Subject: Levelling tracked carrier for our hire fleet

Hello,

We hire out site machines with our own drivers and pay for every repair ourselves. We need a battery-powered tracked carrier platform that takes pallets and plant from the roadside, through gardens and into buildings, with the load kept level. We would take 150 a year at about €40,000 each.

It carries 1,600 kg on a 1,200 x 800 mm pallet, or on four machine feet 100 mm square with 400 kg each, lashed with 4 kN straps. The deck must stay level when climbing 18°, descending 12° and crossing a 12° slope. It should come down to 1,000 mm or less for loading, and rise by at least 250 mm to meet van floors. Fully laden, it must turn on the spot on dry concrete, and drive at 1.4 km/h on the level for an hour per charge. It will cross kerbs one track at a time, some 8,000 times in its life.

It must pass a 1,350 mm gate. For our trailers it may be 2,500 mm long and weigh 1,400 kg unladen. We also lift it from the side with truck forks, tines 120 x 50 mm at 520 mm centres. Our stores hold non-marking rubber tracks, 200 mm wide, 72 mm pitch, 54 links, and spares for 48 V, 4 kW drives. Please stay with both.

The driver walks beside it with a radio control. If the radio fails, he must still be able to drive it off the site. An emergency stop must halt it and hold the load wherever it is. It works in rain and mud, and our fitters must be able to change wearing parts with hand tools.

The maker is a steel fabricator with its own laser, welding and machining. Its press brake is 1,250 mm long, and its mill takes nothing longer than a metre.

Regards,
Fleet engineering

# The design

**What the load and the ground ask**

I allow 1,200 kg for the machine. With 1,600 kg on it, 2,800 kg or 27.5 kN stands on the tracks. Three cases size most of it:

- Turning on the spot on dry concrete, where the tracks scrub.
- Lifting the full load while the tracks slide sideways.
- Crossing a kerb, when one track stands on its idler and the other on its sprocket.

**Keeping the load level**

| Option | At the brief's limits | Result |
|---|---|---|
| Fixed tracks, deck tilting both ways above a lift | On a 12° cross slope, a centre of mass 1.3 m up leaves 575 cos 12° − 1,300 sin 12° = 292 mm to the lower track's middle | Less stable, and three mechanisms |
| One swinging arm a side | A 400 mm arm turns 36° for 250 mm of lift, and tilts the track with it | Track stands on its edge |
| Parallel arms a side, deck pivoting fore and aft | Lift and roll come from the same arms; at least 487 mm remains to the lower track's middle, and 387 to its uphill edge | Chosen |

The arms are 400 mm long and swing from 5° to 60° below horizontal: 400 (sin 60° − sin 5°) = 312 mm of lift. Arms of 300 mm would give 234 mm, which is too little. With one side up and the other down, the roll is atan(312/1,173) = 14.9°. The deck's own pivot gives 20° nose down and 15° tail down.

**Power: one pump or five motors**

| Option | For | Against |
|---|---|---|
| Electric gearmotors and screw actuators | No oil | Five drives and controllers; over 60 kN at each lift |
| One 4 kW motor, gear pump, five-section valve | One controller; cheap cylinders | Hoses, valve losses |

The price settles it for the pump. It settles the battery too: four 12 V, 120 Ah AGM blocks (5.8 kWh) cost less than lithium. Their 144 kg lie under the deck's front, opposite the cabinet.

An 8 cm³ pump at the motor's rated torque gives about 186 bar. The relief valve opens at 230.

**Forces against what the hydraulics give**

| Motion | Needed | Available |
|---|---|---|
| Track, turning with the deck raised, grip 0.9 | 0.9 × 27.5 × 1,368/(4 × 974) = 8.7 kN a side plus rolling | 1.7 kNm / 0.183 m = 9.3 kN peak |
| Track, climbing 18° | 27.5 sin 18°/2 = 4.2 kN plus rolling | 7.4 kN rated |
| Lift at the top, grip 0.9 | (11.3 × 0.2 + 0.9 × 13.7 × 0.346)/0.112 = 58 kN; 68 allowed with friction in the pins | 70 mm bore: 89 kN at relief, about 83 after losses |
| Pitch, whole load at the front edge | 15.7 × 0.8 = 12.6 kNm | 63/35 cylinder pulling: 40 kN × 0.422 m = 16.9 kNm, before losses |

**A narrow frame that takes the twist**

On a kerb the twist is 13.7 kN × 0.684 m = 9.4 kNm. The centre frame, 552 mm long and 200 wide over its side plates, is therefore closed above and below by 6 mm plates, but for hose and drain holes and a short gap under the pivot tube. Weld ends are the weak places. I estimate 235 MPa there, still to be tested.

**Track units**

Each beam is two folded 6 mm walls under a ridge tube. Five rollers carry the lower run. I estimate 25 kN at worst on one of a roller's bearings, whose static rating is 33.5 kN. A grease cylinder tensions the track, backed by a spring preloaded to 19 kN, just above twice the peak pull (18.5 kN). The spring gives 25 mm when a stone gets in.

**Building it on short machines**

The beams (1,312 mm) and deck (1,550 mm) don't fit the mill. Their lugs and collars are bored first, 0.2 mm over the pins' nominal size, and welded on mandrels that pass through each row. Shims take up the arms' side play. The deck sides are too long for the brake, so a 6 mm relief parts each fold into 1,047 and 497 mm. It is welded shut afterwards.

| Pieces | Material | Process |
|---|---|---|
| Beam walls, frame plates, lugs, deck sides | S355 | Laser, fold, weld |
| Arms, ridge and cross tubes | S355 box tube | Saw, weld |
| Rollers, idlers | Ductile iron | Sand-cast, turn |
| Sprockets | 450 HB wear plate | Laser, mill |
| Pins; bushes | 42CrMo4; phosphor bronze | Turn; pins hardened, ground and chromed |
| Tank, cabinet base, shelves | S235 | Laser, fold, weld |
| Hood | DC01, 2 mm | Laser, fold, weld |
| Deck plates | 5052 aluminium, 5 mm | Turret punch |

Bought: tracks, travel drives with spring-applied brakes, cylinders with counterbalance valves, pump set, valve, bearings, seals and electrics.

**Hoses across a rocking deck**

Each drive's three hoses cross beside the pitch pivot, in a slack loop between two rubber-lined clamps. The clamps stand 322 mm apart when level and 355 at 20° nose down, so about 390 mm of hose is left between them. From the frame's rear plate the hoses follow the rear arm and the beam in spiral guard. The pump's and valve's main hoses enter the cabinet through a trimmed opening on the left, cables and the drives' drain hoses through one on the right.

**Assembly and repair**

1. Weld and paint; press in the bushes.
2. Build each track unit on the bench and lever its track on.
3. Pin arms and cylinders to the frame, then the track units.
4. Lower the deck on, and pin its pivot and cylinder.
5. Fit valve, batteries and cabinet; run hoses; fit hood and deck plates.

Screwed keeper plates hold the pins. With the track off, a roller drops out after two M12 screws. The sprocket can't pass the beam's outer wall, so the drive comes out with it, after its cover, three hoses and eight M10 screws; nine more M10 then free the sprocket. The filter is behind a hatch, the fuses behind a cover and a rear door.

**Check against the brief**

| Target | Result |
|---|---|
| 1,600 kg | Lift, pitch and climbing suffice by calculation; turning and structure to be tested |
| Pallet 1,200 x 800 | Met: deck 1,550 x 800 |
| 400 kg on a 100 mm foot | Not shown; estimate 145 MPa in the plate, where 5052-H32 is sure of 130 to EN 485-2 or 160 to ASTM B209. It needs a harder temper, more thickness or closer bearers, then a test |
| Lashing | Slots met, five a side and four in front; 4 kN to be tested |
| Level at 18° / 12° / 12° | Met: 20° / 15° / 14.9° |
| Loading height 1,000 mm; lift 250 | Met: 879; 312 |
| Turning on concrete | To be tested; 7 % in hand at a grip of 0.9 with the deck raised, before rolling resistance, which must be added. If that uses it up, turns need a larger drive or the deck low: 0.9 × 27.5 × 1,368/(4 × 1,371) = 6.2 kN |
| 1.4 km/h; one hour | To be tested; 1.6 km/h calculated, at 2.5 kW from the motor. The hour's draw must be set against the blocks' one-hour capacity, which is well under 5.8 kWh |
| 8,000 kerbs | To be tested; estimate 14,700 at the track lugs' welds |
| Gate 1,350 mm | Missed with the deck low: 1,585; met with it fully raised: 1,188 over the roller screws |
| Length 2,500 mm | Met: 2,424 at 15° tail down with the track fully tensioned; 2,278 with the deck level |
| 1,400 kg | To be weighed; estimate 1,200 |
| Forks | Openings met: 138 x 73 at 520 centres; lifting to be tested |
| Stock track; 48 V, 4 kW | Met |
| Radio failure | Met with hand levers, while the battery has charge |
| Emergency stop | Cuts pump and coils; brakes and holding valves close; to be tested |
| Rain and mud | To be tested; deck and cabinet drain, controls have their own seals |
| Repair with hand tools | Met for rollers, pins and filter; a sprocket needs the drive taken out, bushes a press or puller |
| €40,000; 150 a year | Not costed, and the shop's hours for 150 are still to be worked out; AGM blocks, one pump set and laser-cut weldments serve it |

Still open:

- The machine is narrowest when it is highest. Under about 1,130 mm of deck height it won't pass the gate, and fully lowered it is 1,585 mm wide. Before release I need to know whether your drivers may take gates with the deck fully raised, which leaves 81 mm a side. If not, arms, frame and drives must be redesigned first, to bring each track more than 118 mm further in when lowered, and turning on concrete and side stability worked out again for the narrower stance. The model doesn't have this redesign yet; it still has the wider stance.
- The arms keep the tracks upright, so on a hard cross slope they bear on one edge. Their wear there has to be tested.
- The drive covers clear the ground by only 68 mm, and a higher kerb between the tracks would strike them. Please tell me your kerbs' height; the covers may need sloping skids.
- There is no hand pump. With a flat battery the machine must be charged where it stands, or lifted away. If your sites don't allow that, a hand pump must be added.

design.py (build123d, millimetres) builds the pieces and their assembly, and ends with product, the parts list, where each made piece names the folder of its shop programs. Its other words: bodies: what moves as one, the first standing still; joins: how the copies of a body hold; joints: a tree, each at 0 in the pose drawn; stops: copies that meet at the end of a range; loops: pins that close a linkage; couples: gears, screws, belts and cables; springs: their two ends; cables: drawn only; order: each copy with the way it comes from, and how far; show: about six seconds of the product at work; carries: the load of its use; yearly: how many are made in a year; spec: the ratings, loads, sizes and flows of such a product; drives: what moves each axis; tools: tool points with their payload. Part 1 of 5:

FILE: design.py
"""Levelling crawler carrier. The cabinet end (+x) is the rear; the left track lies toward -y."""
import math

from build123d import *


# ---------------------------------------------------------------- track unit
# x as on the machine, y inboard from the track's middle, z from the floor
TRACK_Y = 570  # machine's middle to the track's middle, arms at ARM_ANGLE
TRACK_W, TRACK_PITCH, TRACK_LINKS = 200, 72, 54
CARCASS, TREAD = 25, 20  # thickness of the band, height of its lugs
HORN_H, HORN_Y = 32, 17  # guide horns: height, half the gap between the rows
WINDOW_L, WINDOW_W = 38, 30  # openings for the sprocket's teeth
WHEEL_R = 168  # idler and sprocket root
WHEEL_Z = WHEEL_R + CARCASS + TREAD
TEETH, TOOTH_R, SPROCKET_T = 16, 191, 20
SPROCKET_X = 720
WHEELBASE = (TRACK_LINKS - TEETH) * TRACK_PITCH / 2
IDLER_X = SPROCKET_X - WHEELBASE
ROLLER_XS = (-435, -150, 55, 222, 475)
ROLLER_D, ROLLER_HALF, ROLLER_TREAD = 130, 79, (47, 72)
WAIST_D, WAIST_HALF, WAIST_RIM = 48, 37, 104  # clears the horns by 9, and the recoil spring by 5
ROLLER_Z = CARCASS + TREAD + ROLLER_D / 2
IDLER_HALF, IDLER_HUB_D, IDLER_RIM_HALF, IDLER_RIM_R, IDLER_WEB = 58, 84, 14, 152, 16
BEARING_ID, BEARING_OD, BEARING_T, CONE_W, CUP_W = 25, 52, 16.25, 15, 13  # taper roller bearing 30205, C0 33.5 kN; the worst case asks 25
POCKET_D, JOURNAL_D = BEARING_OD - 0.02, BEARING_ID - 0.01  # its seats in a turning hub, N7 and g6
SEAT_DEPTH, RELIEF_D, HUB_BORE = 27, 44, 36  # bearing pocket, relief beside the inner ring, bore between them
SEAL_ID, SEAL_W, SLEEVE_PLAY, SHIM_T = 35, 7, 0.06, 0.5
AXLE_D, AXLE_THREAD, AXLE_TAPPED = 32, 12, 26
STUB_D, STUB_PLAY, STUB_DEPTH = 20, 0.3, 6  # the axles' ends bear in slots of beam and fork

BEAM_HALF, BEAM_T, BEAM_BEND_R = 90, 6, 14
BEAM_IN = BEAM_HALF - BEAM_T
SLEEVE_L = BEAM_IN - (ROLLER_HALF - SEAT_DEPTH + BEARING_T + SHIM_T)
BEAM_FRONT, ROOF_FRONT, BEAM_REAR = -750, -544, 562
BEAM_LOW, BEAM_SHOULDER, ROOF_SLOPE = 122, 322, 10
ROOF_SCREWS = {6: (34, (-80, -12, 56)), 5: (58, (40, 90, 295))}  # by thread: how far outboard, and where along the beam
RIDGE_W, RIDGE_H, RIDGE_WALL, RIDGE_ENDS = 30, 50, 5, (-460, 520)
ROOF_RELIEF, ROOF_RELIEF_R = 6, 5  # each half of the roof is cut back beside the idler's rim
STRIP_T, STRIP_ENDS, STRIP_SUNK = 12, (-440, 500), 15.2
STRIP_SCREWS = [STRIP_ENDS[0] + 30 + 220 * k for k in range(5)]
RIDGE_TOP = WHEEL_Z + WHEEL_R - STRIP_T
BULKHEAD_X, BULKHEAD_LOW, BULKHEAD_T = -305, 140, 6
SEAT_X, SEAT_T, SEAT_LOW = 138, 15, 150  # spring seat
TAIL_D, TAIL_FLATS, TAIL_L = 20, 16, 75  # the adjuster's threaded tail; its nut starts on the free spring, and the seat holds its flats
ACCESS_AT, ACCESS_PITCH, ACCESS_UP = (-197, 234), 128, 22  # grease cover and its two screws
ACCESS, ACCESS_PLAY = (ACCESS_PITCH + 24, 76), 0.5  # it lies flush in the wall
ACCESS_BAR, ACCESS_WINDOW, ACCESS_WINDOW_DOWN = (176, 10, 100), (116, 42), 11  # tapped frame that backs it all round
PRY_NOTCH = (16, 4)  # in its lower edge
ACCESS_SCREWS = [(ACCESS_AT[0] + k * ACCESS_PITCH / 2, ACCESS_AT[1] + ACCESS_UP) for k in (-1, 1)]
FORK_T, FORK_H, FORK_NOSE, FORK_L, FORK_SUNK, YOKE_T = 20, 50, 40, 220, 27, 35
RAM_END_D, RAM_GROOVE_D = 20, 18  # the ram's end in the yoke, and its groove for the set screw
FORK_IN = BEAM_IN - ROLLER_HALF + IDLER_HALF
GUIDE_W, GUIDE_H, GUIDE_ENDS = 20, 15, (-738, -558)
UPPER_GUIDE_H, UPPER_GUIDE_ENDS = 40, (GUIDE_ENDS[0], BULKHEAD_X - BULKHEAD_T / 2)  # takes the idler's side load from the wall back to the bulkhead
YOKE_X = IDLER_X + FORK_L  # rear face of the fork's yoke
IDLER_OUT, IDLER_BACK, RECOIL = 15, 45, 25  # adjustment each way, and the spring's travel
SPRING_WIRE, SPRING_OD, SPRING_COILS, SPRING_FITTED, SPRING_FREE = 22, 110, 8.5, 300, 346  # 412 N/mm; 19 kN preload against twice the peak pull, 18.5
SPRING_X = SEAT_X - SEAT_T / 2 - SPRING_FITTED

HUB_D, HUB_PCD, HUB_SCREWS = 140, 175, 9  # travel drive: sprocket side
RING_D, RING_T = 228, 6
SPIGOT_D, DRIVE_PCD, DRIVE_SCREWS = 150, 180, 8  # travel drive: frame side
DRIVE_PLATE_T, COVER_R, COVER_NOSE, COVER_HALF, COVER_T = 20, 145, 165, 120, 3
TONGUE, TONGUE_X = (220, 160), -220  # part of the drive plate that is lapped on the beam, over two webs
BAND_H, BAND_T, BAND_LEAN, POST_D, POST_TAPPED = 44, 3, 9, 16, 22
POSTS = [(x, k * z) for x, z in ((-145, 100), (82, 98)) for k in (-1, 1)]
WRAP_D, WRAP_BORE, WRAP_STAND, ARM_WRAP_STAND = 42, 34, 45, 60  # spiral hose guard, and how far it stands off; on the arm it clears the pins' heads
CLIP_REACH, CLIP_W = 32, 16  # from a hose clamp's screw to the middle of its ring, and its width
LINED_BORE, LINED_FOOT = 28, 5  # rubber-lined clamp that grips a drive's three hoses without a guard
BEAM_WRAP_X, BEAM_WRAP_R, BEAM_WRAP_BEND, BEAM_WRAP_L = 440, 150, 34, 110  # where the guard turns level, its bend, its level length
BEAM_CLIP_SCREW = (BEAM_WRAP_X + 33, WHEEL_Z - CLIP_REACH)

# ---------------------------------------------------------------- arms and cylinders
ARM_L, ARM_ANGLE, ARM_RANGE = 400, 45, (5, 60)  # degrees below the horizontal
ARM_W, ARM_H, ARM_WALL, ARM_X = 80, 70, 5, 215
BOSS_D, BOSS_L, BUSH_OD, BUSH_L, THRUST_T, PIN_D = 80, 90, 48, 35, 3, 40
FIT, PRESS = 0.12, 0.06  # off a pin, and on a bush; plating and pressing in leave 0.05 of running clearance
LUG_PLAY = 0.2  # lugs and collars are bored B9 before welding; the jig's mandrels hold them in line within this
ARM_SHIM_T, LUG_TAB = 1, (5, 60)  # a shim in each joint takes up what welding leaves; tabs place the lugs on the beam
LUG_T, LUG_GAP = 12, BOSS_L + 2 * THRUST_T + 1 + ARM_SHIM_T
LUG_XS = [ARM_X + k * (LUG_GAP + LUG_T) / 2 for k in (-1, 1)]
LUG_ROOT = (BEAM_LOW + 8, BEAM_SHOULDER - 12)
LUG_HOOK, LUG_HOOK_R, LUG_TOE = 45, 18, 6  # the lugs reach over the beam's shoulder, and are welded along its roof
WEB_XS = (LUG_XS[1], 400, 510)  # in the track beam: behind the rear lug, and behind the drive plate
LINK_IN, LINK_DOWN = 25, 120  # offset of the lower arms' pivots
KEEPER_T, KEEPER_W, KEEPER_BITE, KEEPER_PITCH = 8, 40, 6, 40
ARM_CLIPS, ARM_CLIP_N, ARM_WRAP = (ARM_L / 2 - 55, ARM_L / 2 + 55), -20, (79, 277)  # along and across the arm
ARM_SIZE, PITCH_SIZE = (70, 40, 80), (63, 35, 75)  # cylinders: bore, rod, barrel
EYE_PIN, EYE_D, EYE_W, NECK = 30, 60, 35, 42
ARM_CLOSED, ARM_STROKE, PITCH_CLOSED, PITCH_STROKE = 415, 170, 468, 280
EYE_LUG_R, EYE_LUG_ROOT, EYE_LUG_REACH, EYE_LUG_X = 36, 100, 80, (EYE_W + 1 + LUG_T) / 2
EYE_KEEPER_T, EYE_KEEPER_BITE, EYE_KEEPER_OFF, EYE_KEEPER_PITCH = 6, 5, 24, 30
GUARD_ENDS, GUARD_SCREWS, GUARD_HALF, GUARD_TOP, GUARD_T = (170, 378), (225, 335), 48, 49, 3

# ---------------------------------------------------------------- centre frame
# z from the upper arm pivots
FRAME_Z, FRAME_HALF, FRAME_TOP, FRAME_WALL = 612, 100, 108, 10
ARM_Y, EAR_R = 150, 50
FRAME_END = LUG_XS[1] + LUG_T / 2
FRAME_PIVOTS = [(ARM_Y, 0), (ARM_Y - LINK_IN, -LINK_DOWN)]
HEAD_Z = 73  # upper eye of the arm cylinders
PIVOT_Z, PIVOT_PIN, PIVOT_TUBE_D, PIVOT_BUSH_OD, PIVOT_BUSH_L = 178, 50, 90, 60, 50
PITCH_FOOT = (312, -152)
PITCH_RANGE = (-15, 20)  # tail down, nose down
FRAME_CLIP, FRAME_CLIP_SLOPE = (89, 8), 30  # screw of a hose clamp on the rear plate, and the slope of its hoses
BIGHT_Y = FRAME_HALF - FRAME_WALL - WRAP_STAND  # each drive's hoses pass the pitch pivot and the frame this far from the middle
BIGHT_SCREW, BIGHT_NOSE = (54, 133), (60, 263)  # screw of their clamp on the frame's side, and the foremost point of their bight
HOSE_PORT_D, HOSE_PORT_Z = 50, 71  # they come out of the rear plate
GROMMET_BORE, GROMMET_OD, GROMMET_LIP = 42, 58, 3
LID_PORT_D = 60  # they pass the frame's lid under their clamps
FOOT_Y = TRACK_Y - ARM_Y - ARM_L * math.cos(math.radians(ARM_ANGLE))  # lower arm pivot on the track unit
FOOT_Z = FRAME_Z - ARM_L * math.sin(math.radians(ARM_ANGLE))
TRACK_PIVOTS = [(FOOT_Y, FOOT_Z), (FOOT_Y + LINK_IN, FOOT_Z - LINK_DOWN)]
ROD_EYE_Z = 185
LUG_BEAM_W, LUG_BEAM_H, LUG_BEAM_WALL, LUG_BEAM_Z = 40, 100, 6, 195  # takes the rod's force to the arms' lugs
FRAME_STEP = -66  # lower edge of the sides over the lower arms
FRAME_WEB_H, FRAME_RIB_ZS = 110, (-166, FRAME_STEP)  # behind the arm cylinders' lugs, and behind the pitch cylinder's

# ---------------------------------------------------------------- deck
# z from the underside of its sides
DECK_Z, DECK_FRONT, DECK_REAR, DECK_HALF, DECK_H = 885, -800, 750, 400, 235
SIDE_T, REAR_T, DECK_BEND_R, DECK_FLANGE, SIDE_FLANGE = 5, 6, 8, 38, 33
FOLD_RELIEF = 6  # parts each side's fold in two under the seam, for a brake of 1250, and is welded shut
DECK_IN, FLANGE_IN, UNDER_FOLD = DECK_HALF - SIDE_T, DECK_HALF - SIDE_FLANGE, DECK_H - 16
SPINE_Y, SPINE_T, CHEEK_REACH, CHEEK_R = 185, 10, 480, 48
DECK_PIVOT = FRAME_Z + PIVOT_Z - DECK_Z
COLLAR_D, COLLAR_L = 70, 32  # carries the pivot pin in each cheek
PIVOT_TUBE_HALF = SPINE_Y + SPINE_T / 2 - COLLAR_L - THRUST_T - 0.5
CAP_D, CAP_T = 64, 6
PIVOT_KEEPER, PIVOT_KEEPER_SCREWS = (80, 46), [(-24, 50), (24, 50)]  # on the right cheek; its screws from the pivot
SLOT, SLOT_Z, SLOT_XS = (60, 30), 166, (-722, -462, -172, 245, 651)
HAND_SLOT, HAND_SLOT_AT = (145, 70), (472, 150)
POCKET, POCKET_AT, POCKET_PITCH = (205, 136), (6, 100), 228  # for the levers on the left, for the fuses on the right
POCKET_SCREWS = [(POCKET_AT[0] + k * POCKET_PITCH / 2, POCKET_AT[1]) for k in (-1, 1)]
FUSE_COVER, FUSE_COVER_T = (248, 160), 2
FORK_X, FORK_W, FORK_TOP, FORK_ROOF_T = 260, 138, 73, 6  # openings for a truck's forks, and the roof that keeps them from the hoses
SEAM_X, PLATE_T, PLATE_INSET, PLATE_SUNK = 250, 5, 3, 11.2  # no span is over 190: a 100 mm foot with 400 kg gives 145 MPa
TREAD_PITCH, TREAD_L, TREAD_W, TREAD_H = 44, 26, 5, 1.5
CROSS_W, CROSS_H, CROSS_WALL = 60, 40, 5
CROSS_XS = (-310, -190, SEAM_X, 500)
SEAM_CLIP_Y, HOSE_LANE_Y, HOSE_TURN_X = BIGHT_Y - CLIP_REACH, 146, SEAM_X + 60  # screws of the hose clamps under the seam tube, and the hoses' way to them
PLATE_SCREW_XS = ((DECK_FRONT + 26, CROSS_XS[0], SEAM_X - 17), (SEAM_X + 17, DECK_REAR - 27))  # on the middle line
EDGE_SCREW_Y, EDGE_SCREW_COUNTS = FLANGE_IN + 10, (5, 3)  # in the sides' flanges
EDGE_SCREW_XS = [[xs[0] + (xs[-1] - xs[0]) * k / (count - 1) for k in range(count)] for xs, count in zip(PLATE_SCREW_XS, EDGE_SCREW_COUNTS)]
PITCH_HEAD, PITCH_BEAM, PITCH_BEAM_WALL, PITCH_BEAM_Z = (705, 15), 80, 6, 115
BATTERY, BATTERY_X, TRAY_T = (407, 174, 208), -553, 4
STOP_BAR, STOP_PLAY = (120, 6, 30), 1.5  # bars at each battery's ends
BATTERY_YS = [s * SPINE_Y + k * (SPINE_T / 2 + STOP_PLAY + BATTERY[1] / 2) for s in (-1, 1) for k in (-1, 1)]
DIVIDER_T, DIVIDER_LOW, SHIELD_T = 6, 75, 3  # bearer between the inner batteries; walls that leave 25 mm for hooks beside the outer ones
BAR_W, BAR_T, PAD_T, PAD_SQUEEZE = 40, 8, 6, 2  # battery clamp and its foam pads
SHELF_ENDS, SHELF_Z, SHELF_T = (-155, 150), 30, 8
VALVE_AT, SECTION, LEVER_PIVOT, LEVER_DROOP = (10, -310), 36, (-58, 47), 20
VALVE_FEET = [(x, y) for x in (-146, 126) for y in (-22, 22)]
BOX, BOX_AT = (170, 120, 44), (-45, 262)  # controller
BOX_FEET = [(x, y) for x in (-93, 93) for y in (-35, 35)]
LID_SCREWS = [(x, y) for x in (-78, 78) for y in (-53, 53)]
BOARD, BOARD_T, BOARD_Z = (140, 96), 1.6, 10
BOARD_HOLES = [(x, y) for x in (-65, 65) for y in (-43, 43)] + [(-36, -13), (36, -13)]
TILT_AT, TILT_FEET = (108, 262), [(0, -32), (0, 32)]
FUSE_AT, FUSE_FEET = (-20, 346), [(-66, 0), (66, 0)]
CABINET_BOLTS = [(k * y, z) for y, z in ((240, 192), (370, 192), (300, 62)) for k in (-1, 1)]
SPINE_WINDOWS = {"Long spine trim": ((5, 114), 270, 146, 20), "Short spine trim": ((520, 110), 200, 110, 30)}  # ways for hoses, cables and the valve's coils
DUCT, DUCT_R, DUCT_AT = (150, 64), 20, (295, 130)  # hoses pass into the cabinet on the left, cables on the right

# ---------------------------------------------------------------- cabinet
# x from the deck's rear face, z from the cabinet's floor
CABINET_Z, CABINET_L, CABINET_H, CHAMFER = 909, 638, 741, 60
RISE = CABINET_Z - DECK_Z
HOOD_T, HOOD_R, HOOD_FRONT, HOOD_LOW = 2, 2, 2, (-41, -6)  # lower edge at the front and at the rear
HOOD_IN = DECK_HALF - HOOD_T
SHOULDER = CABINET_H - CHAMFER
WALL_T, FLOOR_T, RAIL_T, FLOOR_END = 4, 6, 8, 632
HOOD_SCREWS = [(37, 14), (410, 14)]
RAIL_H, HOOD_REST, REST_XS, REST_Z = 55, (24, 6, 12), (185, 603), 45  # blocks in the hood that drop into notches of the rails
DOOR, DOOR_Z, DOOR_LAP = (660, 560), 340, 30  # in the rear wall, to the fuses and to the plugs of the hood's leads
DOOR_SCREWS = [(k * (DOOR[0] - DOOR_LAP) / 2, j * (DOOR[1] / 2 - 40)) for k in (-1, 1) for j in (-1, 0, 1)]
BUFFER, BUFFER_AT = (7, 26, 30), (383, 595)
WINDOWS = {"Gauge trim": ((86, 442), 62, 260, 26), "Recess trim": ((213, 174), 125, 205, 26), "Port trim": ((475, 514), 134, 134, 67)}
HATCH, HATCH_AT, HATCH_PITCH, HATCH_OPENING = (210, 332), (247, 492), 184, (150, 290)
HATCH_SCREWS = [(HATCH_AT[0] + k * HATCH_PITCH / 2, HATCH_AT[1]) for k in (-1, 1)]
SOCKETS_AT, SOCKET_SCREWS = [(330, 222), (330, 122)], [(-22, 28), (22, 28)]
FLOOR_EARTH, HOOD_EARTH, EARTH_L = (530, -332), (380, 270), 14  # bosses for the protective earth
HANDLE_AT, HANDLE_SPAN, HANDLE_H, HANDLE_D = (506, -250), 92, 35, 10
GRIP_AT = (215, 450)  # second handle, on the right side, opposite the first across the hood's centre of mass
AERIAL_AT, AERIAL_D, AERIAL_H, AERIAL_STUD = (512, 250), 68, 14, 16
LAMP_AT, LAMP_SCREWS = (370, -280), [(-10, 0), (10, 0)]
TANK_L, TANK_YS, TANK_ZS, TANK_T = 190, (-350, 150), (296, 656), 3  # 32 litres, filled with 21
TANK_X = WALL_T + TANK_T
TANK_BOLTS = [(y, z) for y in (-300, 100) for z in (TANK_ZS[0] - 19, TANK_ZS[1] + 19)]
GAUGE_AT, GAUGE_PITCH, FILLER_AT = (86, 440), 190, (125, -250)
SUCTION_AT, RETURN_AT, PROBE_AT = (133, -80), (-280, 600), (100, 360)
CASE_DRAINS_AT, DRAIN_AT = [(130, 430), (165, 430)], (140, 100)  # the travel motors' drains, under the oil's level; the tank's own drain
MANHOLE_AT, MANHOLE_D, MANHOLE_OD, MANHOLE_SCREWS = (100, -20), 130, 170, 6  # clean-out opening
MANHOLE_RING_T, MANHOLE_GAP, MANHOLE_COVER_T = 15, 1.7, 4
TANK_BOSS_D, TANK_BOSS_L, TANK_SPIGOT, TANK_THREAD = 50, 20, 44, 36  # M36 x 2
TANK_NUT_D, TANK_NUT_L = 20, 14  # weld-in threads M10 for gauge, probe and case drains
CHUTE, CHUTE_ZS = (36, 72), (335, 640)  # leads the returning oil under the level
NECK_L = CABINET_H + 1 - TANK_ZS[1]
PANEL_X, PANEL_Y, PANEL_W, PANEL_H, PANEL_T = 211, -345, 90, 290, 5
STOP_Z, METER_Z, STOP_PITCH = 117, 227, 76
PANEL_FEET = [(k * 25, 38) for k in (-1, 1)]
KEY_X, KEY_Y, KEY_Z, KEY_PANEL, KEY_PANEL_T = 475, -350, 104, (140, 175), 3  # behind the round port; z from the rack's top
KEY_FEET = [(-25, -19), (45, -19)]
MOTOR_X, MOTOR_Y, MOTOR_H, BELL_L, MOUNT_H, CRADLE_T = 305, 60, 112, 90, 30, 10
MOTOR_FEET = [(x, y) for x in (-100, 100) for y in (60, 200)]  # from the motor's flange
MOUNTS = [(x, y) for x in (-100, 100) for y in (-110, 262)]
MOTOR_PCD, PUMP_HOLES = 165, (71.5, 96)  # IEC flange FT165 with M10, and pump flange group 2
RACK_ENDS, RACK_H, RACK_T = (432, 628), 421, 3
RACK_X = sum(RACK_ENDS) / 2
FAN_Z, FAN_S, FAN_T, FAN_PITCH = 250, 120, 38, 105
# electrical units: y of their middle, and their screw holes
INVERTER_Y, INVERTER_FEET = -240, [(x, y) for x in (-65, 65) for y in (-95, 95)]
CONTACTOR_Y, CONTACTOR_FEET = -92, [(-38, 0), (38, 0)]
BRANCH_AT, BRANCH_FEET = (-70, -88), [(0, -40), (0, 40)]  # fuses of converter and key line
CONVERTER_Y, CONVERTER_FEET = 36, [(0, -68), (0, 68)]
JUNCTION_Y, JUNCTION_FEET = 166, [(-72, 0), (72, 0)]
RECEIVER_Y, RECEIVER_FEET = 296, [(0, -68), (0, 68)]
CHARGER_Y, CHARGER_FEET = -150, [(x, y) for x in (-60, 60) for y in (-128, 128)]

PITCHES = {3: 0.5, 4: 0.7, 5: 0.8, 6: 1, 8: 1.25, 10: 1.5, 12: 1.75, 20: 2.5}
CLEAR = {3: 3.4, 4: 4.5, 5: 5.5, 6: 6.6, 8: 9, 10: 11, 12: 13, 20: 22}
X, Y, Z = Vector(1, 0, 0), Vector(0, 1, 0), Vector(0, 0, 1)
CUT = Mode.SUBTRACT


# ================================================================ sketch and feature helpers
def polar(r, degrees):
    return r * math.cos(math.radians(degrees)), r * math.sin(math.radians(degrees))


def bolt_circle(pcd, count, start=0):
    return [polar(pcd / 2, start + 360 * k / count) for k in range(count)]


def shifted(points, by):
    return [(u + by[0], v + by[1]) for u, v in points]


def closed(runs):
    """The face inside a chain of corners, each one point or three points of an arc."""
    edges = []
    for run, following in zip(runs, runs[1:] + runs[:1]):
        if len(run) == 3:
            edges.append(Edge.make_three_point_arc(*run))
        if (following[0] - run[-1]).length > 1e-6:
            edges.append(Edge.make_line(run[-1], following[0]))
    face = Face(Wire(edges))
    return face if face.normal_at().Z > 0 else -face


def figure(*corners):
    """A polygon of corners (u, v), or (u, v, radius) where they are rounded."""
    points, runs = [Vector(c[0], c[1]) for c in corners], []
    for k, (corner, p) in enumerate(zip(corners, points)):
        if len(corner) < 3:
            runs.append([p])
            continue
        a, b = (points[k - 1] - p).normalized(), (points[(k + 1) % len(points)] - p).normalized()
        half, r = math.acos(a.dot(b)) / 2, corner[2]
        runs.append([p + a * (r / math.tan(half)), p + (a + b).normalized() * (r / math.sin(half) - r), p + b * (r / math.tan(half))])
    return closed(runs)


def outline(*corners, mode=Mode.ADD):
    add(figure(*corners), mode=mode)


def hull(*lobes):
    """Tangents round circles (u, v, radius) and points (u, v), listed anticlockwise."""
    lobes = [(Vector(c[0], c[1]), c[2] if len(c) > 2 else 0) for c in lobes]
    normals = []
    for (p, r), (q, s) in zip(lobes, lobes[1:] + lobes[:1]):
        normals.append(math.degrees(math.atan2((q - p).Y, (q - p).X) - math.acos((r - s) / (q - p).length)))
    runs = []
    for k, (p, r) in enumerate(lobes):
        sweep = (normals[k] - normals[k - 1]) % 360
        runs.append([p + Vector(*polar(r, normals[k - 1] + sweep * f)) for f in (0, 0.5, 1)] if r else [p])
    add(closed(runs))


def folded(middle, t, radius):
    """The section of a sheet that is bent along this middle line, with this inside radius."""
    points, sides = [Vector(*p) for p in middle], {1: [], -1: []}
    ways = [(b - a).normalized() for a, b in zip(points, points[1:])]
    for k, p in enumerate(points):
        a, b = ways[max(k - 1, 0)], ways[min(k, len(ways) - 1)]
        mitre = Z.cross(a + b) / (1 + a.dot(b))
        for side, corners in sides.items():
            q = p + mitre * (side * t / 2)
            corners.append((q.X, q.Y) if k in (0, len(ways)) else (q.X, q.Y, radius + t * (a.cross(b).Z * side < 0)))
    outline(*sides[1], *sides[-1][::-1])


def holes(points, d):
    with Locations(*points):
        Circle(d / 2, mode=CUT)


def slots(points, w, h, r, mode=CUT):
    with Locations(*points):
        if w == h == 2 * r:
            Circle(r, mode=mode)
        elif 2 * r == min(w, h):
            SlotOverall(max(w, h), min(w, h), rotation=90 * (h > w), mode=mode)
        else:
            RectangleRounded(w, h, r, mode=mode)


def turned(*corners, at=Location(), mode=Mode.ADD):
    """A solid of revolution about z, from corners (radius, z)."""
    add(at * Solid.revolve(Plane.XZ * figure(*corners), 360, Axis.Z), mode=mode)


def block(xs, ys, zs, r=0, about=Axis.Z, mode=Mode.ADD):
    """A box between these limits, its edges along one axis rounded."""
    box = Solid.make_box(*(abs(b - a) for a, b in (xs, ys, zs)), Plane((min(xs), min(ys), min(zs))))
    add(box.fillet(r, box.edges().filter_by(about)) if r else box, mode=mode)


def pegs(points, way, d, length, mode=Mode.ADD):
    """Cylinders that start at these points."""
    add([Solid.make_cylinder(d / 2, length, Plane(p, z_dir=way)) for p in points], mode=mode)


def drilled(points, way, d, depth, sunk=0, blind=False):
    """Holes from these points; a blind one ends in the drill's cone, and sunk is the diameter of a 90 degree countersink."""
    mouth = [(sunk / 2, 0), (d / 2, (sunk - d) / 2)] if sunk else [(d / 2, 0)]
    tool = Solid.revolve(Plane.XZ * figure((0, 0), *mouth, (d / 2, depth), (0, depth + 0.3 * d * blind)), 360, Axis.Z)
    add([aim(p, way) * tool for p in points], mode=CUT)


def hexagons(points, way, flats, length, mode=Mode.ADD):
    bar = Solid.extrude(figure(*bolt_circle(flats / math.cos(math.pi / 6), 6)), Z * length)
    add([aim(p, way) * bar for p in points], mode=mode)


def elbow(at, way, then, rise, d=14):
    """A hose elbow: a hexagon on the port, a corner block, and a nipple with its swivel nut."""
    at, way, then = Vector(at), Vector(way), Vector(then)
    hexagons([at], way, d + 5, 7)
    pegs([at], way, d + 1, rise + d / 2 + 1.5)
    pegs([at + way * rise], then, d - 2, 12)
    hexagons([at + way * rise + then * 12], then, d + 3, 12)


def aim(at, way, x=None):
    """The place whose z axis points this way."""
    way = Vector(way).normalized()
    return Location(Plane(Vector(at), x or (X - way * way.X if abs(way.X) < 0.9 else Y - way * way.Y), way))


def level(points, z):
    return [(u, v, z) for u, v in points]


def side_on(points, y):
    return [(u, y, v) for u, v in points]


def square_tube(w, h, wall):
    RectangleRounded(w, h, 2 * wall)
    RectangleRounded(w - 2 * wall, h - 2 * wall, wall, mode=CUT)


def sides(*corners):
    """Corners of the right half, from the bottom up, and then their mirror images."""
    return [*corners, *[(-c[0], *c[1:]) for c in corners[::-1]]]


# ================================================================ track unit: made pieces
ROOF_UP = Vector(0, *polar(1, 90 - ROOF_SLOPE))


def roof_screws(d):
    """Where these screws stand on the half of the roof that lies toward +y."""
    y, xs = ROOF_SCREWS[d]
    return [Vector(x, y, BEAM_SHOULDER + (BEAM_HALF - BEAM_T / 2 - y) * math.tan(math.radians(ROOF_SLOPE))) + ROOF_UP * (BEAM_T / 2) for x in xs]


def beam_wall(outer, mirrored):
    """Half of the track beam: a side wall with a slotted lobe at each roller, and half of the roof."""
    mid, slope = BEAM_HALF - BEAM_T / 2, math.radians(ROOF_SLOPE)
    eave = RIDGE_W / 2 + BEAM_T / 2 * math.sin(slope)
    lobes = [c for x in ROLLER_XS for c in ((x - 56, BEAM_LOW, 40), (x - 17, ROLLER_Z - 26, 24), (x + 17, ROLLER_Z - 26, 24), (x + 56, BEAM_LOW, 40))]
    below_bend, eave_z = BEAM_SHOULDER - 24, BEAM_SHOULDER + (mid - eave) * math.tan(slope)
    with BuildPart() as wall:
        with BuildSketch(Plane.XZ.offset(-BEAM_HALF)):
            outline((BEAM_FRONT, BEAM_SHOULDER + 6, 6), (BEAM_FRONT, BEAM_LOW + 14, 60), *lobes[:-2], (BEAM_REAR, ROLLER_Z - 26, 8), (BEAM_REAR, below_bend),
                    (ROOF_FRONT, below_bend), (ROOF_FRONT, below_bend - 12, 4), (ROOF_FRONT - 9, below_bend - 12, 4), (ROOF_FRONT - 18, BEAM_SHOULDER + 6, 4))
            for x in ROLLER_XS:
                slots([(x, ROLLER_Z - STUB_PLAY / 2 - 20)], STUB_D, STUB_D + 40, STUB_D / 2)
                outline((x - 19, ROLLER_Z - 28), (x + 19, ROLLER_Z - 28), (x, ROLLER_Z - 9), mode=CUT)  # lead-in
            if outer:
                slots([ACCESS_AT], *(size + 2 * ACCESS_PLAY for size in ACCESS), 12 + ACCESS_PLAY)  # way to the adjuster's grease nipple
            else:
                holes([BEAM_CLIP_SCREW], 5)
                with Locations(*[(k * x, sum(LUG_ROOT) / 2) for x in LUG_XS for k in (-1, 1)]):
                    Rectangle(LUG_T + 0.4, LUG_TAB[1] + 0.4, mode=CUT)
        extrude(amount=BEAM_T)
        with BuildSketch(Plane.YZ.offset(ROOF_FRONT)):
            folded([(mid, below_bend), (mid, BEAM_SHOULDER), (eave, eave_z)], BEAM_T, BEAM_BEND_R)
        extrude(amount=BEAM_REAR - ROOF_FRONT)
        with BuildSketch(Plane((ROOF_FRONT, eave, eave_z), X, ROOF_UP)):
            RectangleRounded(2 * (RIDGE_ENDS[0] - ROOF_FRONT), 2 * ROOF_RELIEF, ROOF_RELIEF_R)
        extrude(amount=BEAM_T, both=True, mode=CUT)
        if outer:
            for d in ROOF_SCREWS:
                drilled(roof_screws(d), -ROOF_UP, d, BEAM_T)
        if mirrored:
            mirror(about=Plane.XZ, mode=Mode.REPLACE)
    return wall.part


def make_left_outer_wall():
    return beam_wall(outer=True, mirrored=True)


def make_left_inner_wall():
    return beam_wall(outer=False, mirrored=False)


def make_right_outer_wall():
    return beam_wall(outer=True, mirrored=False)


def make_right_inner_wall():
    return beam_wall(outer=False, mirrored=True)


def make_ridge_tube():
    with BuildPart() as tube:
        with BuildSketch(Plane.YZ.offset(RIDGE_ENDS[0])):
            square_tube(RIDGE_W, RIDGE_H, RIDGE_WALL)
        extrude(amount=RIDGE_ENDS[1] - RIDGE_ENDS[0])
        drilled([(x, 0, RIDGE_H / 2) for x in STRIP_SCREWS], -Z, 5, RIDGE_WALL + 1)
    return tube.part


def make_slide_strip():
    with BuildPart() as strip:
        block(STRIP_ENDS, (-RIDGE_W / 2, RIDGE_W / 2), (0, STRIP_T))
        drilled([(x, 0, STRIP_T) for x in STRIP_SCREWS], -Z, CLEAR[5], STRIP_T, sunk=STRIP_SUNK)  # heads lie 2 under the wearing face
    return strip.part


def cross_web(t, low, hole=0, flats=0):
    """A web across the beam, about the adjuster's axis."""
    top = RIDGE_TOP - RIDGE_H - WHEEL_Z
    with BuildPart() as web:
        with BuildSketch(Plane.YZ):
            outline(*sides((BEAM_IN - 12, low - WHEEL_Z), (BEAM_IN, low + 12 - WHEEL_Z), (BEAM_IN, top - 14), (BEAM_IN - 14, top)))
            if hole:
                Circle(hole / 2, mode=CUT)
            if flats:
                with Locations(*[(k * (flats + hole) / 2, 0) for k in (-1, 1)]):
                    Rectangle(hole, hole)
        extrude(amount=t / 2, both=True)
    return web.part


def make_beam_bulkhead():
    return cross_web(BULKHEAD_T, BULKHEAD_LOW, SPRING_OD)


def make_spring_seat():
    return cross_web(SEAT_T, SEAT_LOW, TAIL_D + 1, TAIL_FLATS + 0.6)


def make_beam_web():
    return cross_web(BULKHEAD_T, ROLLER_Z + ROLLER_D / 2)


def guide_bar(ends, h):
    with BuildPart() as bar:
        Box(ends[1] - ends[0], GUIDE_W, h)
    return bar.part


def make_guide_bar():
    return guide_bar(GUIDE_ENDS, GUIDE_H)


def make_upper_guide_bar():
    return guide_bar(UPPER_GUIDE_ENDS, UPPER_GUIDE_H)


def keeper_screws(pivots):
    """Two screws on the line between a pair of pins."""
    a, b = (Vector(*p) for p in pivots)
    return [tuple((a + b) / 2 + (a - b).normalized() * (k * KEEPER_PITCH / 2))[:2] for k in (-1, 1)]


def roof_height(y):
    """Of the roof's upper face, this far from the beam's middle."""
    return BEAM_SHOULDER + (BEAM_HALF - BEAM_T / 2 - y) * math.tan(math.radians(ROOF_SLOPE)) + BEAM_T / 2 / ROOF_UP.Z


def track_lug(keeper):
    """Carries the lower pivots of an arm and of the arm under it; y from the beam's wall, z from the upper pivot."""
    pivots = shifted(TRACK_PIVOTS, (-BEAM_HALF, -FOOT_Z))
    low, shoulder, toe = (z - FOOT_Z for z in (LUG_ROOT[0], roof_height(BEAM_HALF), roof_height(BEAM_HALF - LUG_HOOK)))
    with BuildPart() as lug:
        with BuildSketch(Plane.YZ):
            hull((0, low), (*pivots[1], 45), (*pivots[0], 45), (-LUG_HOOK, toe + LUG_TOE), (-LUG_HOOK, toe))
            outline((-LUG_HOOK, low), (0, low), (0, shoulder, LUG_HOOK_R), (-LUG_HOOK, toe), mode=CUT)
            with Locations((0, sum(LUG_ROOT) / 2 - FOOT_Z)):
                Rectangle(2 * LUG_TAB[0], LUG_TAB[1])
            holes(pivots, PIN_D + LUG_PLAY)
            if keeper:
                holes(keeper_screws(pivots), 10)
        extrude(amount=LUG_T / 2, both=True)
    return lug.part


def make_inner_track_lug():
    return track_lug(False)


def make_outer_track_lug():
    return track_lug(True)


def make_cylinder_lug():
    with BuildPart() as lug:
        with BuildSketch(Plane.YZ):
            hull((-EYE_LUG_REACH, -EYE_LUG_ROOT / 2), (0, 0, EYE_LUG_R), (-EYE_LUG_REACH, EYE_LUG_ROOT / 2))
            Circle((EYE_PIN + LUG_PLAY) / 2, mode=CUT)
            holes([(-EYE_KEEPER_OFF, k * EYE_KEEPER_PITCH / 2) for k in (-1, 1)], 8)
        extrude(amount=LUG_T / 2, both=True)
    return lug.part


def make_lug_beam():
    with BuildPart() as beam:
        with BuildSketch(Plane.YZ):
            square_tube(LUG_BEAM_W, LUG_BEAM_H, LUG_BEAM_WALL)
        extrude(amount=LUG_XS[0] - LUG_T / 2, both=True)
    return beam.part


def make_rod_lug():
    """Stands across the lug beam; its keeper lies under the pin. Origin at the pin."""
    root, middle, half = LUG_BEAM_W - EYE_LUG_REACH, LUG_BEAM_Z - ROD_EYE_Z, LUG_BEAM_H / 2 - 2
    with BuildPart() as lug:
        with BuildSketch(Plane.YZ):
            hull((root, middle - half), (6, -26, 24), (0, 0, EYE_LUG_R), (root, middle + half))
            Circle((EYE_PIN + LUG_PLAY) / 2, mode=CUT)
            holes([(k * EYE_KEEPER_PITCH / 2, -EYE_KEEPER_OFF) for k in (-1, 1)], 8)
        extrude(amount=LUG_T / 2, both=True)
    return lug.part


def cover_outline():
    hull((-COVER_NOSE + 8, 8 - COVER_HALF, 8), (0, 0, COVER_R), (-COVER_NOSE + 8, COVER_HALF - 8, 8))


def make_drive_plate():
    with BuildPart() as plate:
        with BuildSketch(Plane.XZ):
            cover_outline()
            slots([(TONGUE_X, 0)], *TONGUE, 12, Mode.ADD)
            slots([(BEAM_CLIP_SCREW[0] - SPROCKET_X, 13 - CLIP_REACH)], 28, 56, 8)  # room for the hose clamp
            Circle(SPIGOT_D / 2, mode=CUT)
            holes(bolt_circle(DRIVE_PCD, DRIVE_SCREWS, 22.5), CLEAR[10])
        extrude(amount=DRIVE_PLATE_T / 2, both=True)
    return plate.part


def make_cover_band():
    """A rolled strip round the travel motor, open at the front for its hoses."""
    r, lean = COVER_R - 7, BAND_LEAN
    with BuildPart() as band:
        with BuildSketch(Plane.XZ):
            with BuildLine():
                arc = CenterArc((0, 0), r + BAND_T / 2, -90 - lean, 180 + 2 * lean)
                PolarLine(arc @ 0, 138, 180 - lean)
                PolarLine(arc @ 1, 138, 180 + lean)
            trace(line_width=BAND_T)
        extrude(amount=BAND_H / 2, both=True)
    return band.part


def make_cover_post():
    with BuildPart() as post:
        turned((0, 0), (POST_D / 2 - 1, 0), (POST_D / 2, 1), (POST_D / 2, BAND_H - 0.5), (POST_D / 2 - 0.5, BAND_H), (0, BAND_H))
        drilled([(0, 0, BAND_H)], -Z, 8, POST_TAPPED, blind=True)
    return post.part


def make_drive_cover():
    with BuildPart() as cover:
        with BuildSketch(Plane.XZ):
            cover_outline()
            holes(POSTS, CLEAR[8])
        extrude(amount=COVER_T / 2, both=True)
    return cover.part


def make_access_cover():
    with BuildPart() as cover:
        with BuildSketch(Plane.XZ):
            RectangleRounded(*ACCESS, 12)
            slots([(0, -ACCESS[1] / 2)], PRY_NOTCH[0], 2 * PRY_NOTCH[1], 2)
            holes([(k * ACCESS_PITCH / 2, ACCESS_UP) for k in (-1, 1)], CLEAR[8])
        extrude(amount=BEAM_T / 2, both=True)
    return cover.part


def make_access_bar():
    with BuildPart() as bar:
        with BuildSketch(Plane.XZ):
            RectangleRounded(ACCESS_BAR[0], ACCESS_BAR[2], 10)
            slots([(0, -ACCESS_WINDOW_DOWN)], *ACCESS_WINDOW, 12)
            holes([(k * ACCESS_PITCH / 2, ACCESS_UP) for k in (-1, 1)], 8)
        extrude(amount=ACCESS_BAR[1] / 2, both=True)
    return bar.part


def make_sprocket():
    with BuildPart() as sprocket:
        with BuildSketch():
            Circle(WHEEL_R)
            with PolarLocations(0, TEETH):
                outline((WHEEL_R - 6, -18), (TOOTH_R, -8, 5), (TOOTH_R, 8, 5), (WHEEL_R - 6, 18))
            Circle(HUB_D / 2, mode=CUT)
            holes(bolt_circle(HUB_PCD, HUB_SCREWS), CLEAR[10])
        extrude(amount=SPROCKET_T / 2, both=True)
    return sprocket.part


def make_sprocket_ring():
    with BuildPart() as ring:
        with BuildSketch():
            Circle(RING_D / 2)
            Circle(HUB_D / 2 + 0.5, mode=CUT)
            holes(bolt_circle(HUB_PCD, HUB_SCREWS), CLEAR[10])
        extrude(amount=RING_T)
    return ring.part


def hub_bore(half):
    """Corners (radius, z) of the bearing pocket at one end of a wheel, from the face inward."""
    seat = half - SEAT_DEPTH
    return [(BEARING_OD / 2 + 1, half), (POCKET_D / 2, half - 1), (POCKET_D / 2, seat), (RELIEF_D / 2, seat), (RELIEF_D / 2, seat - 2), (HUB_BORE / 2, seat - 2)]


def both_ends(corners):
    return [*corners, *[(c[0], -c[1], *c[2:]) for c in corners[::-1]]]


def roller_waist(stock=0):
    """Corners of the cast waist, from its root out to a tread; the flank leans as the horns do, and is then cut back for the recoil spring."""
    return [(WAIST_D / 2, WAIST_HALF - 6, 5), (WAIST_RIM / 2, WAIST_HALF), (ROLLER_D / 2 + stock, ROLLER_TREAD[0] + stock * (ROLLER_TREAD[0] - WAIST_HALF) / (ROLLER_D - WAIST_RIM) * 2)]


def make_roller():
    """Two treads that run on the rubber, and a waist that clears the guide horns."""
    with BuildPart() as roller:
        turned(*both_ends([*roller_waist(), (ROLLER_D / 2, ROLLER_TREAD[1]), (ROLLER_D / 2 - 3, ROLLER_HALF - 4), (41, ROLLER_HALF - 4), (37, ROLLER_HALF), *hub_bore(ROLLER_HALF)]))
    return roller.part


def idler_section(stock=0):
    """Corners of half the cast idler, from the rim inward, with 3 degrees of draft on its hub."""
    return [(WHEEL_R + stock, IDLER_RIM_HALF + stock), (IDLER_RIM_R + stock, IDLER_RIM_HALF + stock), (IDLER_RIM_R - IDLER_RIM_HALF + IDLER_WEB / 2, IDLER_WEB / 2, 5), (IDLER_HUB_D / 2 + 2.5, IDLER_WEB / 2 + 4, 10),
            (IDLER_HUB_D / 2, IDLER_HALF + stock)]

def make_idler():
    with BuildPart() as idler:
        turned(*both_ends([(WHEEL_R, IDLER_RIM_HALF - 1.5), (WHEEL_R - 1.5, IDLER_RIM_HALF), *idler_section()[1:], *hub_bore(IDLER_HALF)]))
    return idler.part


def axle_steps(half):
    """Shoulder, journal's end and stub's end for a hub of this half width. One shim lies between the shoulders and the bearings; journals and stubs stop 1 short of what clamps them."""
    journal = half + BEAM_IN - ROLLER_HALF - 1
    return half - SEAT_DEPTH + BEARING_T - CONE_W - SHIM_T / 2, journal, journal + STUB_DEPTH


def axle(half):
    (shoulder, journal, end), stub = axle_steps(half), (STUB_D - STUB_PLAY) / 2
    with BuildPart() as shaft:
        turned(*both_ends([(AXLE_D / 2, shoulder), (JOURNAL_D / 2, shoulder), (JOURNAL_D / 2, journal - 1), (JOURNAL_D / 2 - 1, journal), (stub, journal), (stub, end - 0.5), (stub - 0.5, end), (0, end)]))
        for k in (-1, 1):
            drilled([(0, 0, k * end)], -k * Z, AXLE_THREAD, AXLE_TAPPED + 6, blind=True)
    return shaft.part


def make_roller_axle():
    return axle(ROLLER_HALF)


def make_idler_axle():
    return axle(IDLER_HALF)


def make_seal_sleeve():
    with BuildPart() as sleeve:
        turned(((BEARING_ID + SLEEVE_PLAY) / 2, 0), (SEAL_ID / 2 - 1.2, 0), (SEAL_ID / 2, 2.5), (SEAL_ID / 2, SLEEVE_L - 1), (SEAL_ID / 2 - 1, SLEEVE_L), ((BEARING_ID + SLEEVE_PLAY) / 2, SLEEVE_L))
    return sleeve.part


def make_fork_bar():
    with BuildPart() as bar:
        block((-FORK_NOSE, FORK_L), (-FORK_H / 2, FORK_H / 2), (0, FORK_T))
        with BuildSketch():
            slots([(-FORK_NOSE - STUB_PLAY / 2, 0)], 2 * FORK_NOSE + STUB_D, STUB_D, STUB_D / 2, Mode.ADD)
        extrude(amount=STUB_DEPTH, mode=CUT)
        drilled([(0, 0, FORK_T)], -Z, CLEAR[AXLE_THREAD], FORK_T, sunk=FORK_SUNK)
    return bar.part


def make_fork_yoke():
    with BuildPart() as yoke:
        block((-YOKE_T, 0), (-FORK_IN, FORK_IN), (-FORK_H / 2, FORK_H / 2))
        drilled([(0, 0, 0)], -X, RAM_END_D, YOKE_T, sunk=RAM_END_D + 2)
        drilled([(-YOKE_T / 2, 0, -FORK_H / 2)], Z, 8, FORK_H / 2)
    return yoke.part


def make_recoil_spring():
    with BuildPart() as spring:
        with BuildSketch():
            Circle(SPRING_OD / 2)
            Circle(SPRING_OD / 2 - SPRING_WIRE, mode=CUT)
        extrude(amount=SPRING_FITTED)
    return spring.part


# ================================================================ arms and pins
ARM_TUBE_END = 19  # from a pivot to the sawn end of the tube


def arm_tube(clips):
    """Box tube along x from the upper pivot, coped to the two bosses."""
    with BuildPart() as tube:
        with BuildSketch(Plane.YZ.offset(ARM_TUBE_END)):
            square_tube(ARM_W, ARM_H, ARM_WALL)
        extrude(amount=ARM_L - 2 * ARM_TUBE_END)
        pegs([(x, -ARM_W, 0) for x in (0, ARM_L)], Y, BOSS_D, 2 * ARM_W, CUT)
        if clips:
            drilled([(x, ARM_W / 2, ARM_CLIP_N) for x in ARM_CLIPS], -Y, 5, ARM_WALL + 0.5)
    return tube.part


def make_arm_tube():
    return arm_tube(False)


def make_hose_arm_tube():
    return arm_tube(True)


def make_arm_boss():
    with BuildPart() as boss:
        turned(*both_ends([(BOSS_D / 2, BOSS_L / 2 - 1), (BOSS_D / 2 - 1, BOSS_L / 2), (BUSH_OD / 2 + 1, BOSS_L / 2), (BUSH_OD / 2, BOSS_L / 2 - 1)]))
        drilled([(BOSS_D / 2, 0, 0)], -X, 8, BOSS_D / 2 - 10)  # grease goes in between the two bushes
    return boss.part


def bush_section(bore, outside, length):
    """Corners of a flanged bush; the flange, from z = 0 up, is the thrust washer."""
    r, flange = (outside + PRESS) / 2, outside / 2 + 8
    return [(bore / 2, -length), (r - 0.6, -length), (r, 2 - length), (r, 0), (flange, 0), (flange, THRUST_T), (bore / 2 + 0.8, THRUST_T), (bore / 2, THRUST_T - 0.8)]


def make_arm_bush():
    with BuildPart() as bush:
        turned(*bush_section(PIN_D, BUSH_OD, BUSH_L))
    return bush.part


def make_pivot_bush():
    with BuildPart() as bush:
        turned(*bush_section(PIVOT_PIN, PIVOT_BUSH_OD, PIVOT_BUSH_L))
    return bush.part


ARM_PIN = (PIN_D, LUG_GAP + 2 * LUG_T + 1, KEEPER_T, KEEPER_BITE)  # diameter, length in the lugs, keeper's thickness and bite
CYLINDER_PIN = (EYE_PIN, 2 * EYE_LUG_X + LUG_T + 1, EYE_KEEPER_T, EYE_KEEPER_BITE)
PIVOT_PIN_HALF = SPINE_Y + SPINE_T / 2
DECK_PIN = (PIVOT_PIN, 2 * PIVOT_PIN_HALF + 1, KEEPER_T, KEEPER_BITE)
PIN_HEAD, KEEPER_PLAY, SLOT_R = 6, 0.4, 0.5  # beyond the keeper's slot, on each side of the keeper, in the slot's corners


def slotted_pin(d, grip, keeper, bite):
    """z = 0 is the lug's outer face; the keeper's slot faces +x."""
    r, top = (d - FIT) / 2, keeper + PIN_HEAD
    with BuildPart() as pin:
        turned((0, -grip), (r - 1.5, -grip), (r, 3 - grip), (r, top - 1), (r - 1, top), (0, top))
        block((d / 2 - bite, d), (-d, d), (-KEEPER_PLAY, keeper + KEEPER_PLAY), SLOT_R, Axis.Y, CUT)
    return pin.part


def make_arm_pin():
    return slotted_pin(*ARM_PIN)


def make_cylinder_pin():
    return slotted_pin(*CYLINDER_PIN)


def make_arm_keeper():
    """Lies between two pins, in the slots of both."""
    with BuildPart() as keeper:
        with BuildSketch():
            RectangleRounded(round(math.hypot(LINK_IN, LINK_DOWN) - PIN_D + 2 * KEEPER_BITE - 2 * KEEPER_PLAY, 1), KEEPER_W, 4)
            holes([(k * KEEPER_PITCH / 2, 0) for k in (-1, 1)], CLEAR[10])
        extrude(amount=KEEPER_T)
    return keeper.part


def make_cylinder_keeper():
    with BuildPart() as keeper:
        with BuildSketch():
            RectangleRounded(2 * (EYE_KEEPER_OFF - EYE_PIN / 2 + EYE_KEEPER_BITE - KEEPER_PLAY), EYE_KEEPER_PITCH + 24, 4)
            holes([(0, k * EYE_KEEPER_PITCH / 2) for k in (-1, 1)], CLEAR[8])
        extrude(amount=EYE_KEEPER_T)
    return keeper.part


def make_cylinder_guard():
    y, z = GUARD_HALF - GUARD_T / 2, GUARD_TOP - GUARD_T / 2
    with BuildPart() as guard:
        with BuildSketch(Plane.YZ.offset(GUARD_ENDS[0])):
            folded([(-y, -14), (-y, z), (y, z), (y, -14)], GUARD_T, GUARD_T)
        extrude(amount=GUARD_ENDS[1] - GUARD_ENDS[0])
        pegs([(x, -GUARD_HALF, 0) for x in GUARD_SCREWS], Y, CLEAR[6], 2 * GUARD_HALF, CUT)
    return guard.part


# ================================================================ centre frame
BOTH_PIVOTS = [[(k * y, z) for y, z in FRAME_PIVOTS] for k in (-1, 1)]
EARS = [(*FRAME_PIVOTS[1], EAR_R), (*FRAME_PIVOTS[0], EAR_R)]
FRAME_LOW, FRAME_SILL = -LINK_DOWN - EAR_R, -150  # lower edges of the cross plates and of the sides


def frame_end(rear):
    with BuildPart() as end:
        with BuildSketch(Plane.YZ):
            hull(*sides(*EARS, (FRAME_HALF, EAR_R + 2), (FRAME_HALF, FRAME_TOP)))
            for pivots in BOTH_PIVOTS:
                holes(pivots, PIN_D + LUG_PLAY)
                holes(keeper_screws(pivots), 10)
            if rear:
                holes(sides(FRAME_CLIP), 5)
                holes(sides((BIGHT_Y, HOSE_PORT_Z)), HOSE_PORT_D)
        extrude(amount=LUG_T / 2, both=True)
    return end.part


def make_frame_front():
    return frame_end(False)


def make_frame_rear():
    return frame_end(True)


def make_frame_bulkhead():
    with BuildPart() as bulkhead:
        with BuildSketch(Plane.YZ):
            hull(*sides(*EARS))
            holes(sum(BOTH_PIVOTS, []), PIN_D + LUG_PLAY)
            slots([(0, -50)], 90, 110, 30)
        extrude(amount=LUG_T / 2, both=True)
    return bulkhead.part


def make_frame_side():
    """Straddles the bulkheads, is cut away for the lower arms, and rises to the deck's pivot."""
    inner, outer, end = LUG_XS[0] - LUG_T / 2, LUG_XS[0] + LUG_T / 2, FRAME_END - LUG_T
    edge = sides((inner - 0.2, FRAME_SILL), (inner - 0.2, EAR_R), (outer + 0.2, EAR_R), (outer + 0.2, FRAME_STEP), (end, FRAME_STEP), (end, FRAME_TOP), (100, FRAME_TOP))
    with BuildPart() as side:
        with BuildSketch(Plane.XZ):
            hull(*edge[:7], (0, PIVOT_Z, 62), *edge[7:])
            holes([(0, PIVOT_Z)], PIVOT_TUBE_D + 0.4)
            holes([BIGHT_SCREW], CLEAR[5])
        extrude(amount=FRAME_WALL / 2, both=True)
    return side.part


FRAME_LID_ENDS, FRAME_LID_T = (EYE_LUG_X + FRAME_WALL / 2, FRAME_END - LUG_T), 6


def make_frame_lid():
    """Reaches from a web to an end plate, and closes the frame to a box against the twist of uneven ground."""
    with BuildPart() as lid:
        with BuildSketch():
            with Locations((sum(FRAME_LID_ENDS) / 2, 0)):
                Rectangle(FRAME_LID_ENDS[1] - FRAME_LID_ENDS[0], 2 * (FRAME_HALF - FRAME_WALL))
            holes([(BIGHT_SCREW[0] + CLIP_REACH, k * BIGHT_Y) for k in (-1, 1)], LID_PORT_D)
        extrude(amount=FRAME_LID_T / 2, both=True)
    return lid.part


def make_frame_floor():
    with BuildPart() as floor:
        with BuildSketch():
            Rectangle(2 * LUG_XS[0] - LUG_T, 2 * (FRAME_HALF - FRAME_WALL))
            slots([(0, 0)], 80, 40, 20)  # drain
        extrude(amount=FRAME_LID_T)
    return floor.part


def make_frame_end_floor():
    """Closes the frame's box over the lower arms, and drains through the bulkhead's window"""
    with BuildPart() as floor:
        with BuildSketch():
            Rectangle(LUG_GAP, 2 * (FRAME_HALF - FRAME_WALL))
        extrude(amount=FRAME_LID_T)
    return floor.part


def make_frame_web():
    """Ties a lug of the left arm cylinder to the one opposite."""
    with BuildPart() as web:
        Box(FRAME_WALL, 2 * (FRAME_HALF - FRAME_WALL), FRAME_WEB_H)
    return web.part


def make_frame_rib():
    """Takes the pitch cylinder's force from the rear plate to the bulkhead and the floor."""
    with BuildPart() as rib:
        block((-LUG_GAP / 2, LUG_GAP / 2), (-LUG_T / 2, LUG_T / 2), FRAME_RIB_ZS)
    return rib.part


def make_pitch_foot():
    """Lug for the pitch cylinder's rod; it hooks under the frame's rear plate. Origin at the pin."""
    face, under = FRAME_END - PITCH_FOOT[0], FRAME_LOW - PITCH_FOOT[1]
    with BuildPart() as lug:
        with BuildSketch(Plane.XZ):
            hull((face - LUG_T, under), (face - LUG_T, under - 20), (14, -62, 22), (0, 0, EYE_LUG_R), (face, 92), (face, under))
            Circle((EYE_PIN + LUG_PLAY) / 2, mode=CUT)
            holes([(k * EYE_KEEPER_PITCH / 2, -EYE_KEEPER_OFF) for k in (-1, 1)], 8)
        extrude(amount=LUG_T / 2, both=True)
    return lug.part


PIVOT_TUBE_BORE = 56


def make_pivot_tube():
    seat = PIVOT_TUBE_HALF - PIVOT_BUSH_L - 2
    with BuildPart() as tube:
        turned(*both_ends([(PIVOT_TUBE_D / 2, PIVOT_TUBE_HALF - 1), (PIVOT_TUBE_D / 2 - 1, PIVOT_TUBE_HALF), (PIVOT_BUSH_OD / 2 + 1, PIVOT_TUBE_HALF),
                           (PIVOT_BUSH_OD / 2, PIVOT_TUBE_HALF - 1), (PIVOT_BUSH_OD / 2, seat), (PIVOT_TUBE_BORE / 2, seat)]))
        drilled([(PIVOT_TUBE_D / 2, 0, 0)], -X, 8, PIVOT_TUBE_D / 2 - 10)
    return tube.part


def make_pivot_pin():
    """Locked to the deck by a keeper at its right end; the left one takes the cap's bolt."""
    with BuildPart() as pin:
        add(slotted_pin(*DECK_PIN))
        drilled([(0, 0, -DECK_PIN[1])], Z, AXLE_THREAD, AXLE_TAPPED + 6, blind=True)
    return pin.part


def make_pivot_keeper():
    """Origin on the pin's axis."""
    with BuildPart() as keeper:
        with BuildSketch():
            slots([(0, PIVOT_PIN / 2 - KEEPER_BITE + KEEPER_PLAY + PIVOT_KEEPER[1] / 2)], *PIVOT_KEEPER, 4, Mode.ADD)
            holes(PIVOT_KEEPER_SCREWS, CLEAR[10])
        extrude(amount=KEEPER_T)
    return keeper.part


def make_pivot_collar():
    half, r = COLLAR_L / 2, (PIVOT_PIN + LUG_PLAY) / 2
    with BuildPart() as collar:
        turned(*both_ends([(COLLAR_D / 2, half - 1), (COLLAR_D / 2 - 1, half), (r + 1, half), (r, half - 1)]))
    return collar.part


def make_pin_cap():
    with BuildPart() as cap:
        with BuildSketch():
            Circle(CAP_D / 2)
            Circle(CLEAR[12] / 2, mode=CUT)
        extrude(amount=CAP_T)
    return cap.part


# ================================================================ deck
def deck_side(s):
    """Its top edge is folded inward, and carries the chequer plates."""
    forks = [c for x in (-FORK_X, FORK_X) for c in ((x - FORK_W / 2, 0, 10), (x - FORK_W / 2, FORK_TOP, 4), (x + FORK_W / 2, FORK_TOP, 4), (x + FORK_W / 2, 0, 10))]
    middle, top = DECK_HALF - SIDE_T / 2, DECK_H - SIDE_T / 2
    with BuildPart() as side:
        with BuildSketch(Plane.XZ):
            outline((DECK_FRONT, 0, 4), *forks, (DECK_REAR, 0, 4), (DECK_REAR, UNDER_FOLD), (DECK_FRONT, UNDER_FOLD))
            slots([(x, SLOT_Z) for x in SLOT_XS], *SLOT, 12)  # for lashing hooks
            slots([HAND_SLOT_AT], *HAND_SLOT, 32)
            slots([POCKET_AT], *POCKET, 6)
            holes(POCKET_SCREWS, 5)
        extrude(amount=SIDE_T / 2, both=True)
        with BuildSketch(Plane.YZ.offset(DECK_FRONT)):
            folded([(0, UNDER_FOLD), (0, top), (s * (FLANGE_IN - middle), top)], SIDE_T, DECK_BEND_R)
        extrude(amount=DECK_REAR - DECK_FRONT)
        block((SEAM_X - FOLD_RELIEF / 2, SEAM_X + FOLD_RELIEF / 2), (-SIDE_FLANGE, SIDE_FLANGE), (UNDER_FOLD - 2, DECK_H), mode=CUT)
        drilled([(x, s * (EDGE_SCREW_Y - middle), DECK_H) for xs in EDGE_SCREW_XS for x in xs], -Z, 5, SIDE_T)
    return side.part


def make_deck_left_side():
    return deck_side(-1)


def make_deck_right_side():
    return deck_side(1)


def make_fuse_cover():
    with BuildPart() as cover:
        with BuildSketch(Plane.XZ):
            RectangleRounded(*FUSE_COVER, 10)
            holes([(k * POCKET_PITCH / 2, 0) for k in (-1, 1)], CLEAR[5])
        extrude(amount=-FUSE_COVER_T)
    return cover.part


def corner_reliefs():
    """Room in an end plate for the folds of the two sides."""
    for k in (-1, 1):
        block((-50, 50), (k * (FLANGE_IN - 0.5), k * DECK_HALF), (UNDER_FOLD, DECK_H), mode=CUT)


def make_deck_front():
    with BuildPart() as front:
        with BuildSketch(Plane.XZ):
            folded([(SIDE_T / 2, 0), (SIDE_T / 2, DECK_H - SIDE_T / 2), (DECK_FLANGE, DECK_H - SIDE_T / 2)], SIDE_T, DECK_BEND_R)
        extrude(amount=DECK_IN, both=True)
        with BuildSketch(Plane.YZ):
            slots([(y, SLOT_Z) for y in BATTERY_YS], *SLOT, 12, Mode.ADD)
        extrude(amount=SIDE_T, mode=CUT)
        corner_reliefs()
        drilled([(PLATE_SCREW_XS[0][0] - DECK_FRONT, 0, DECK_H)], -Z, 5, SIDE_T)
    return front.part
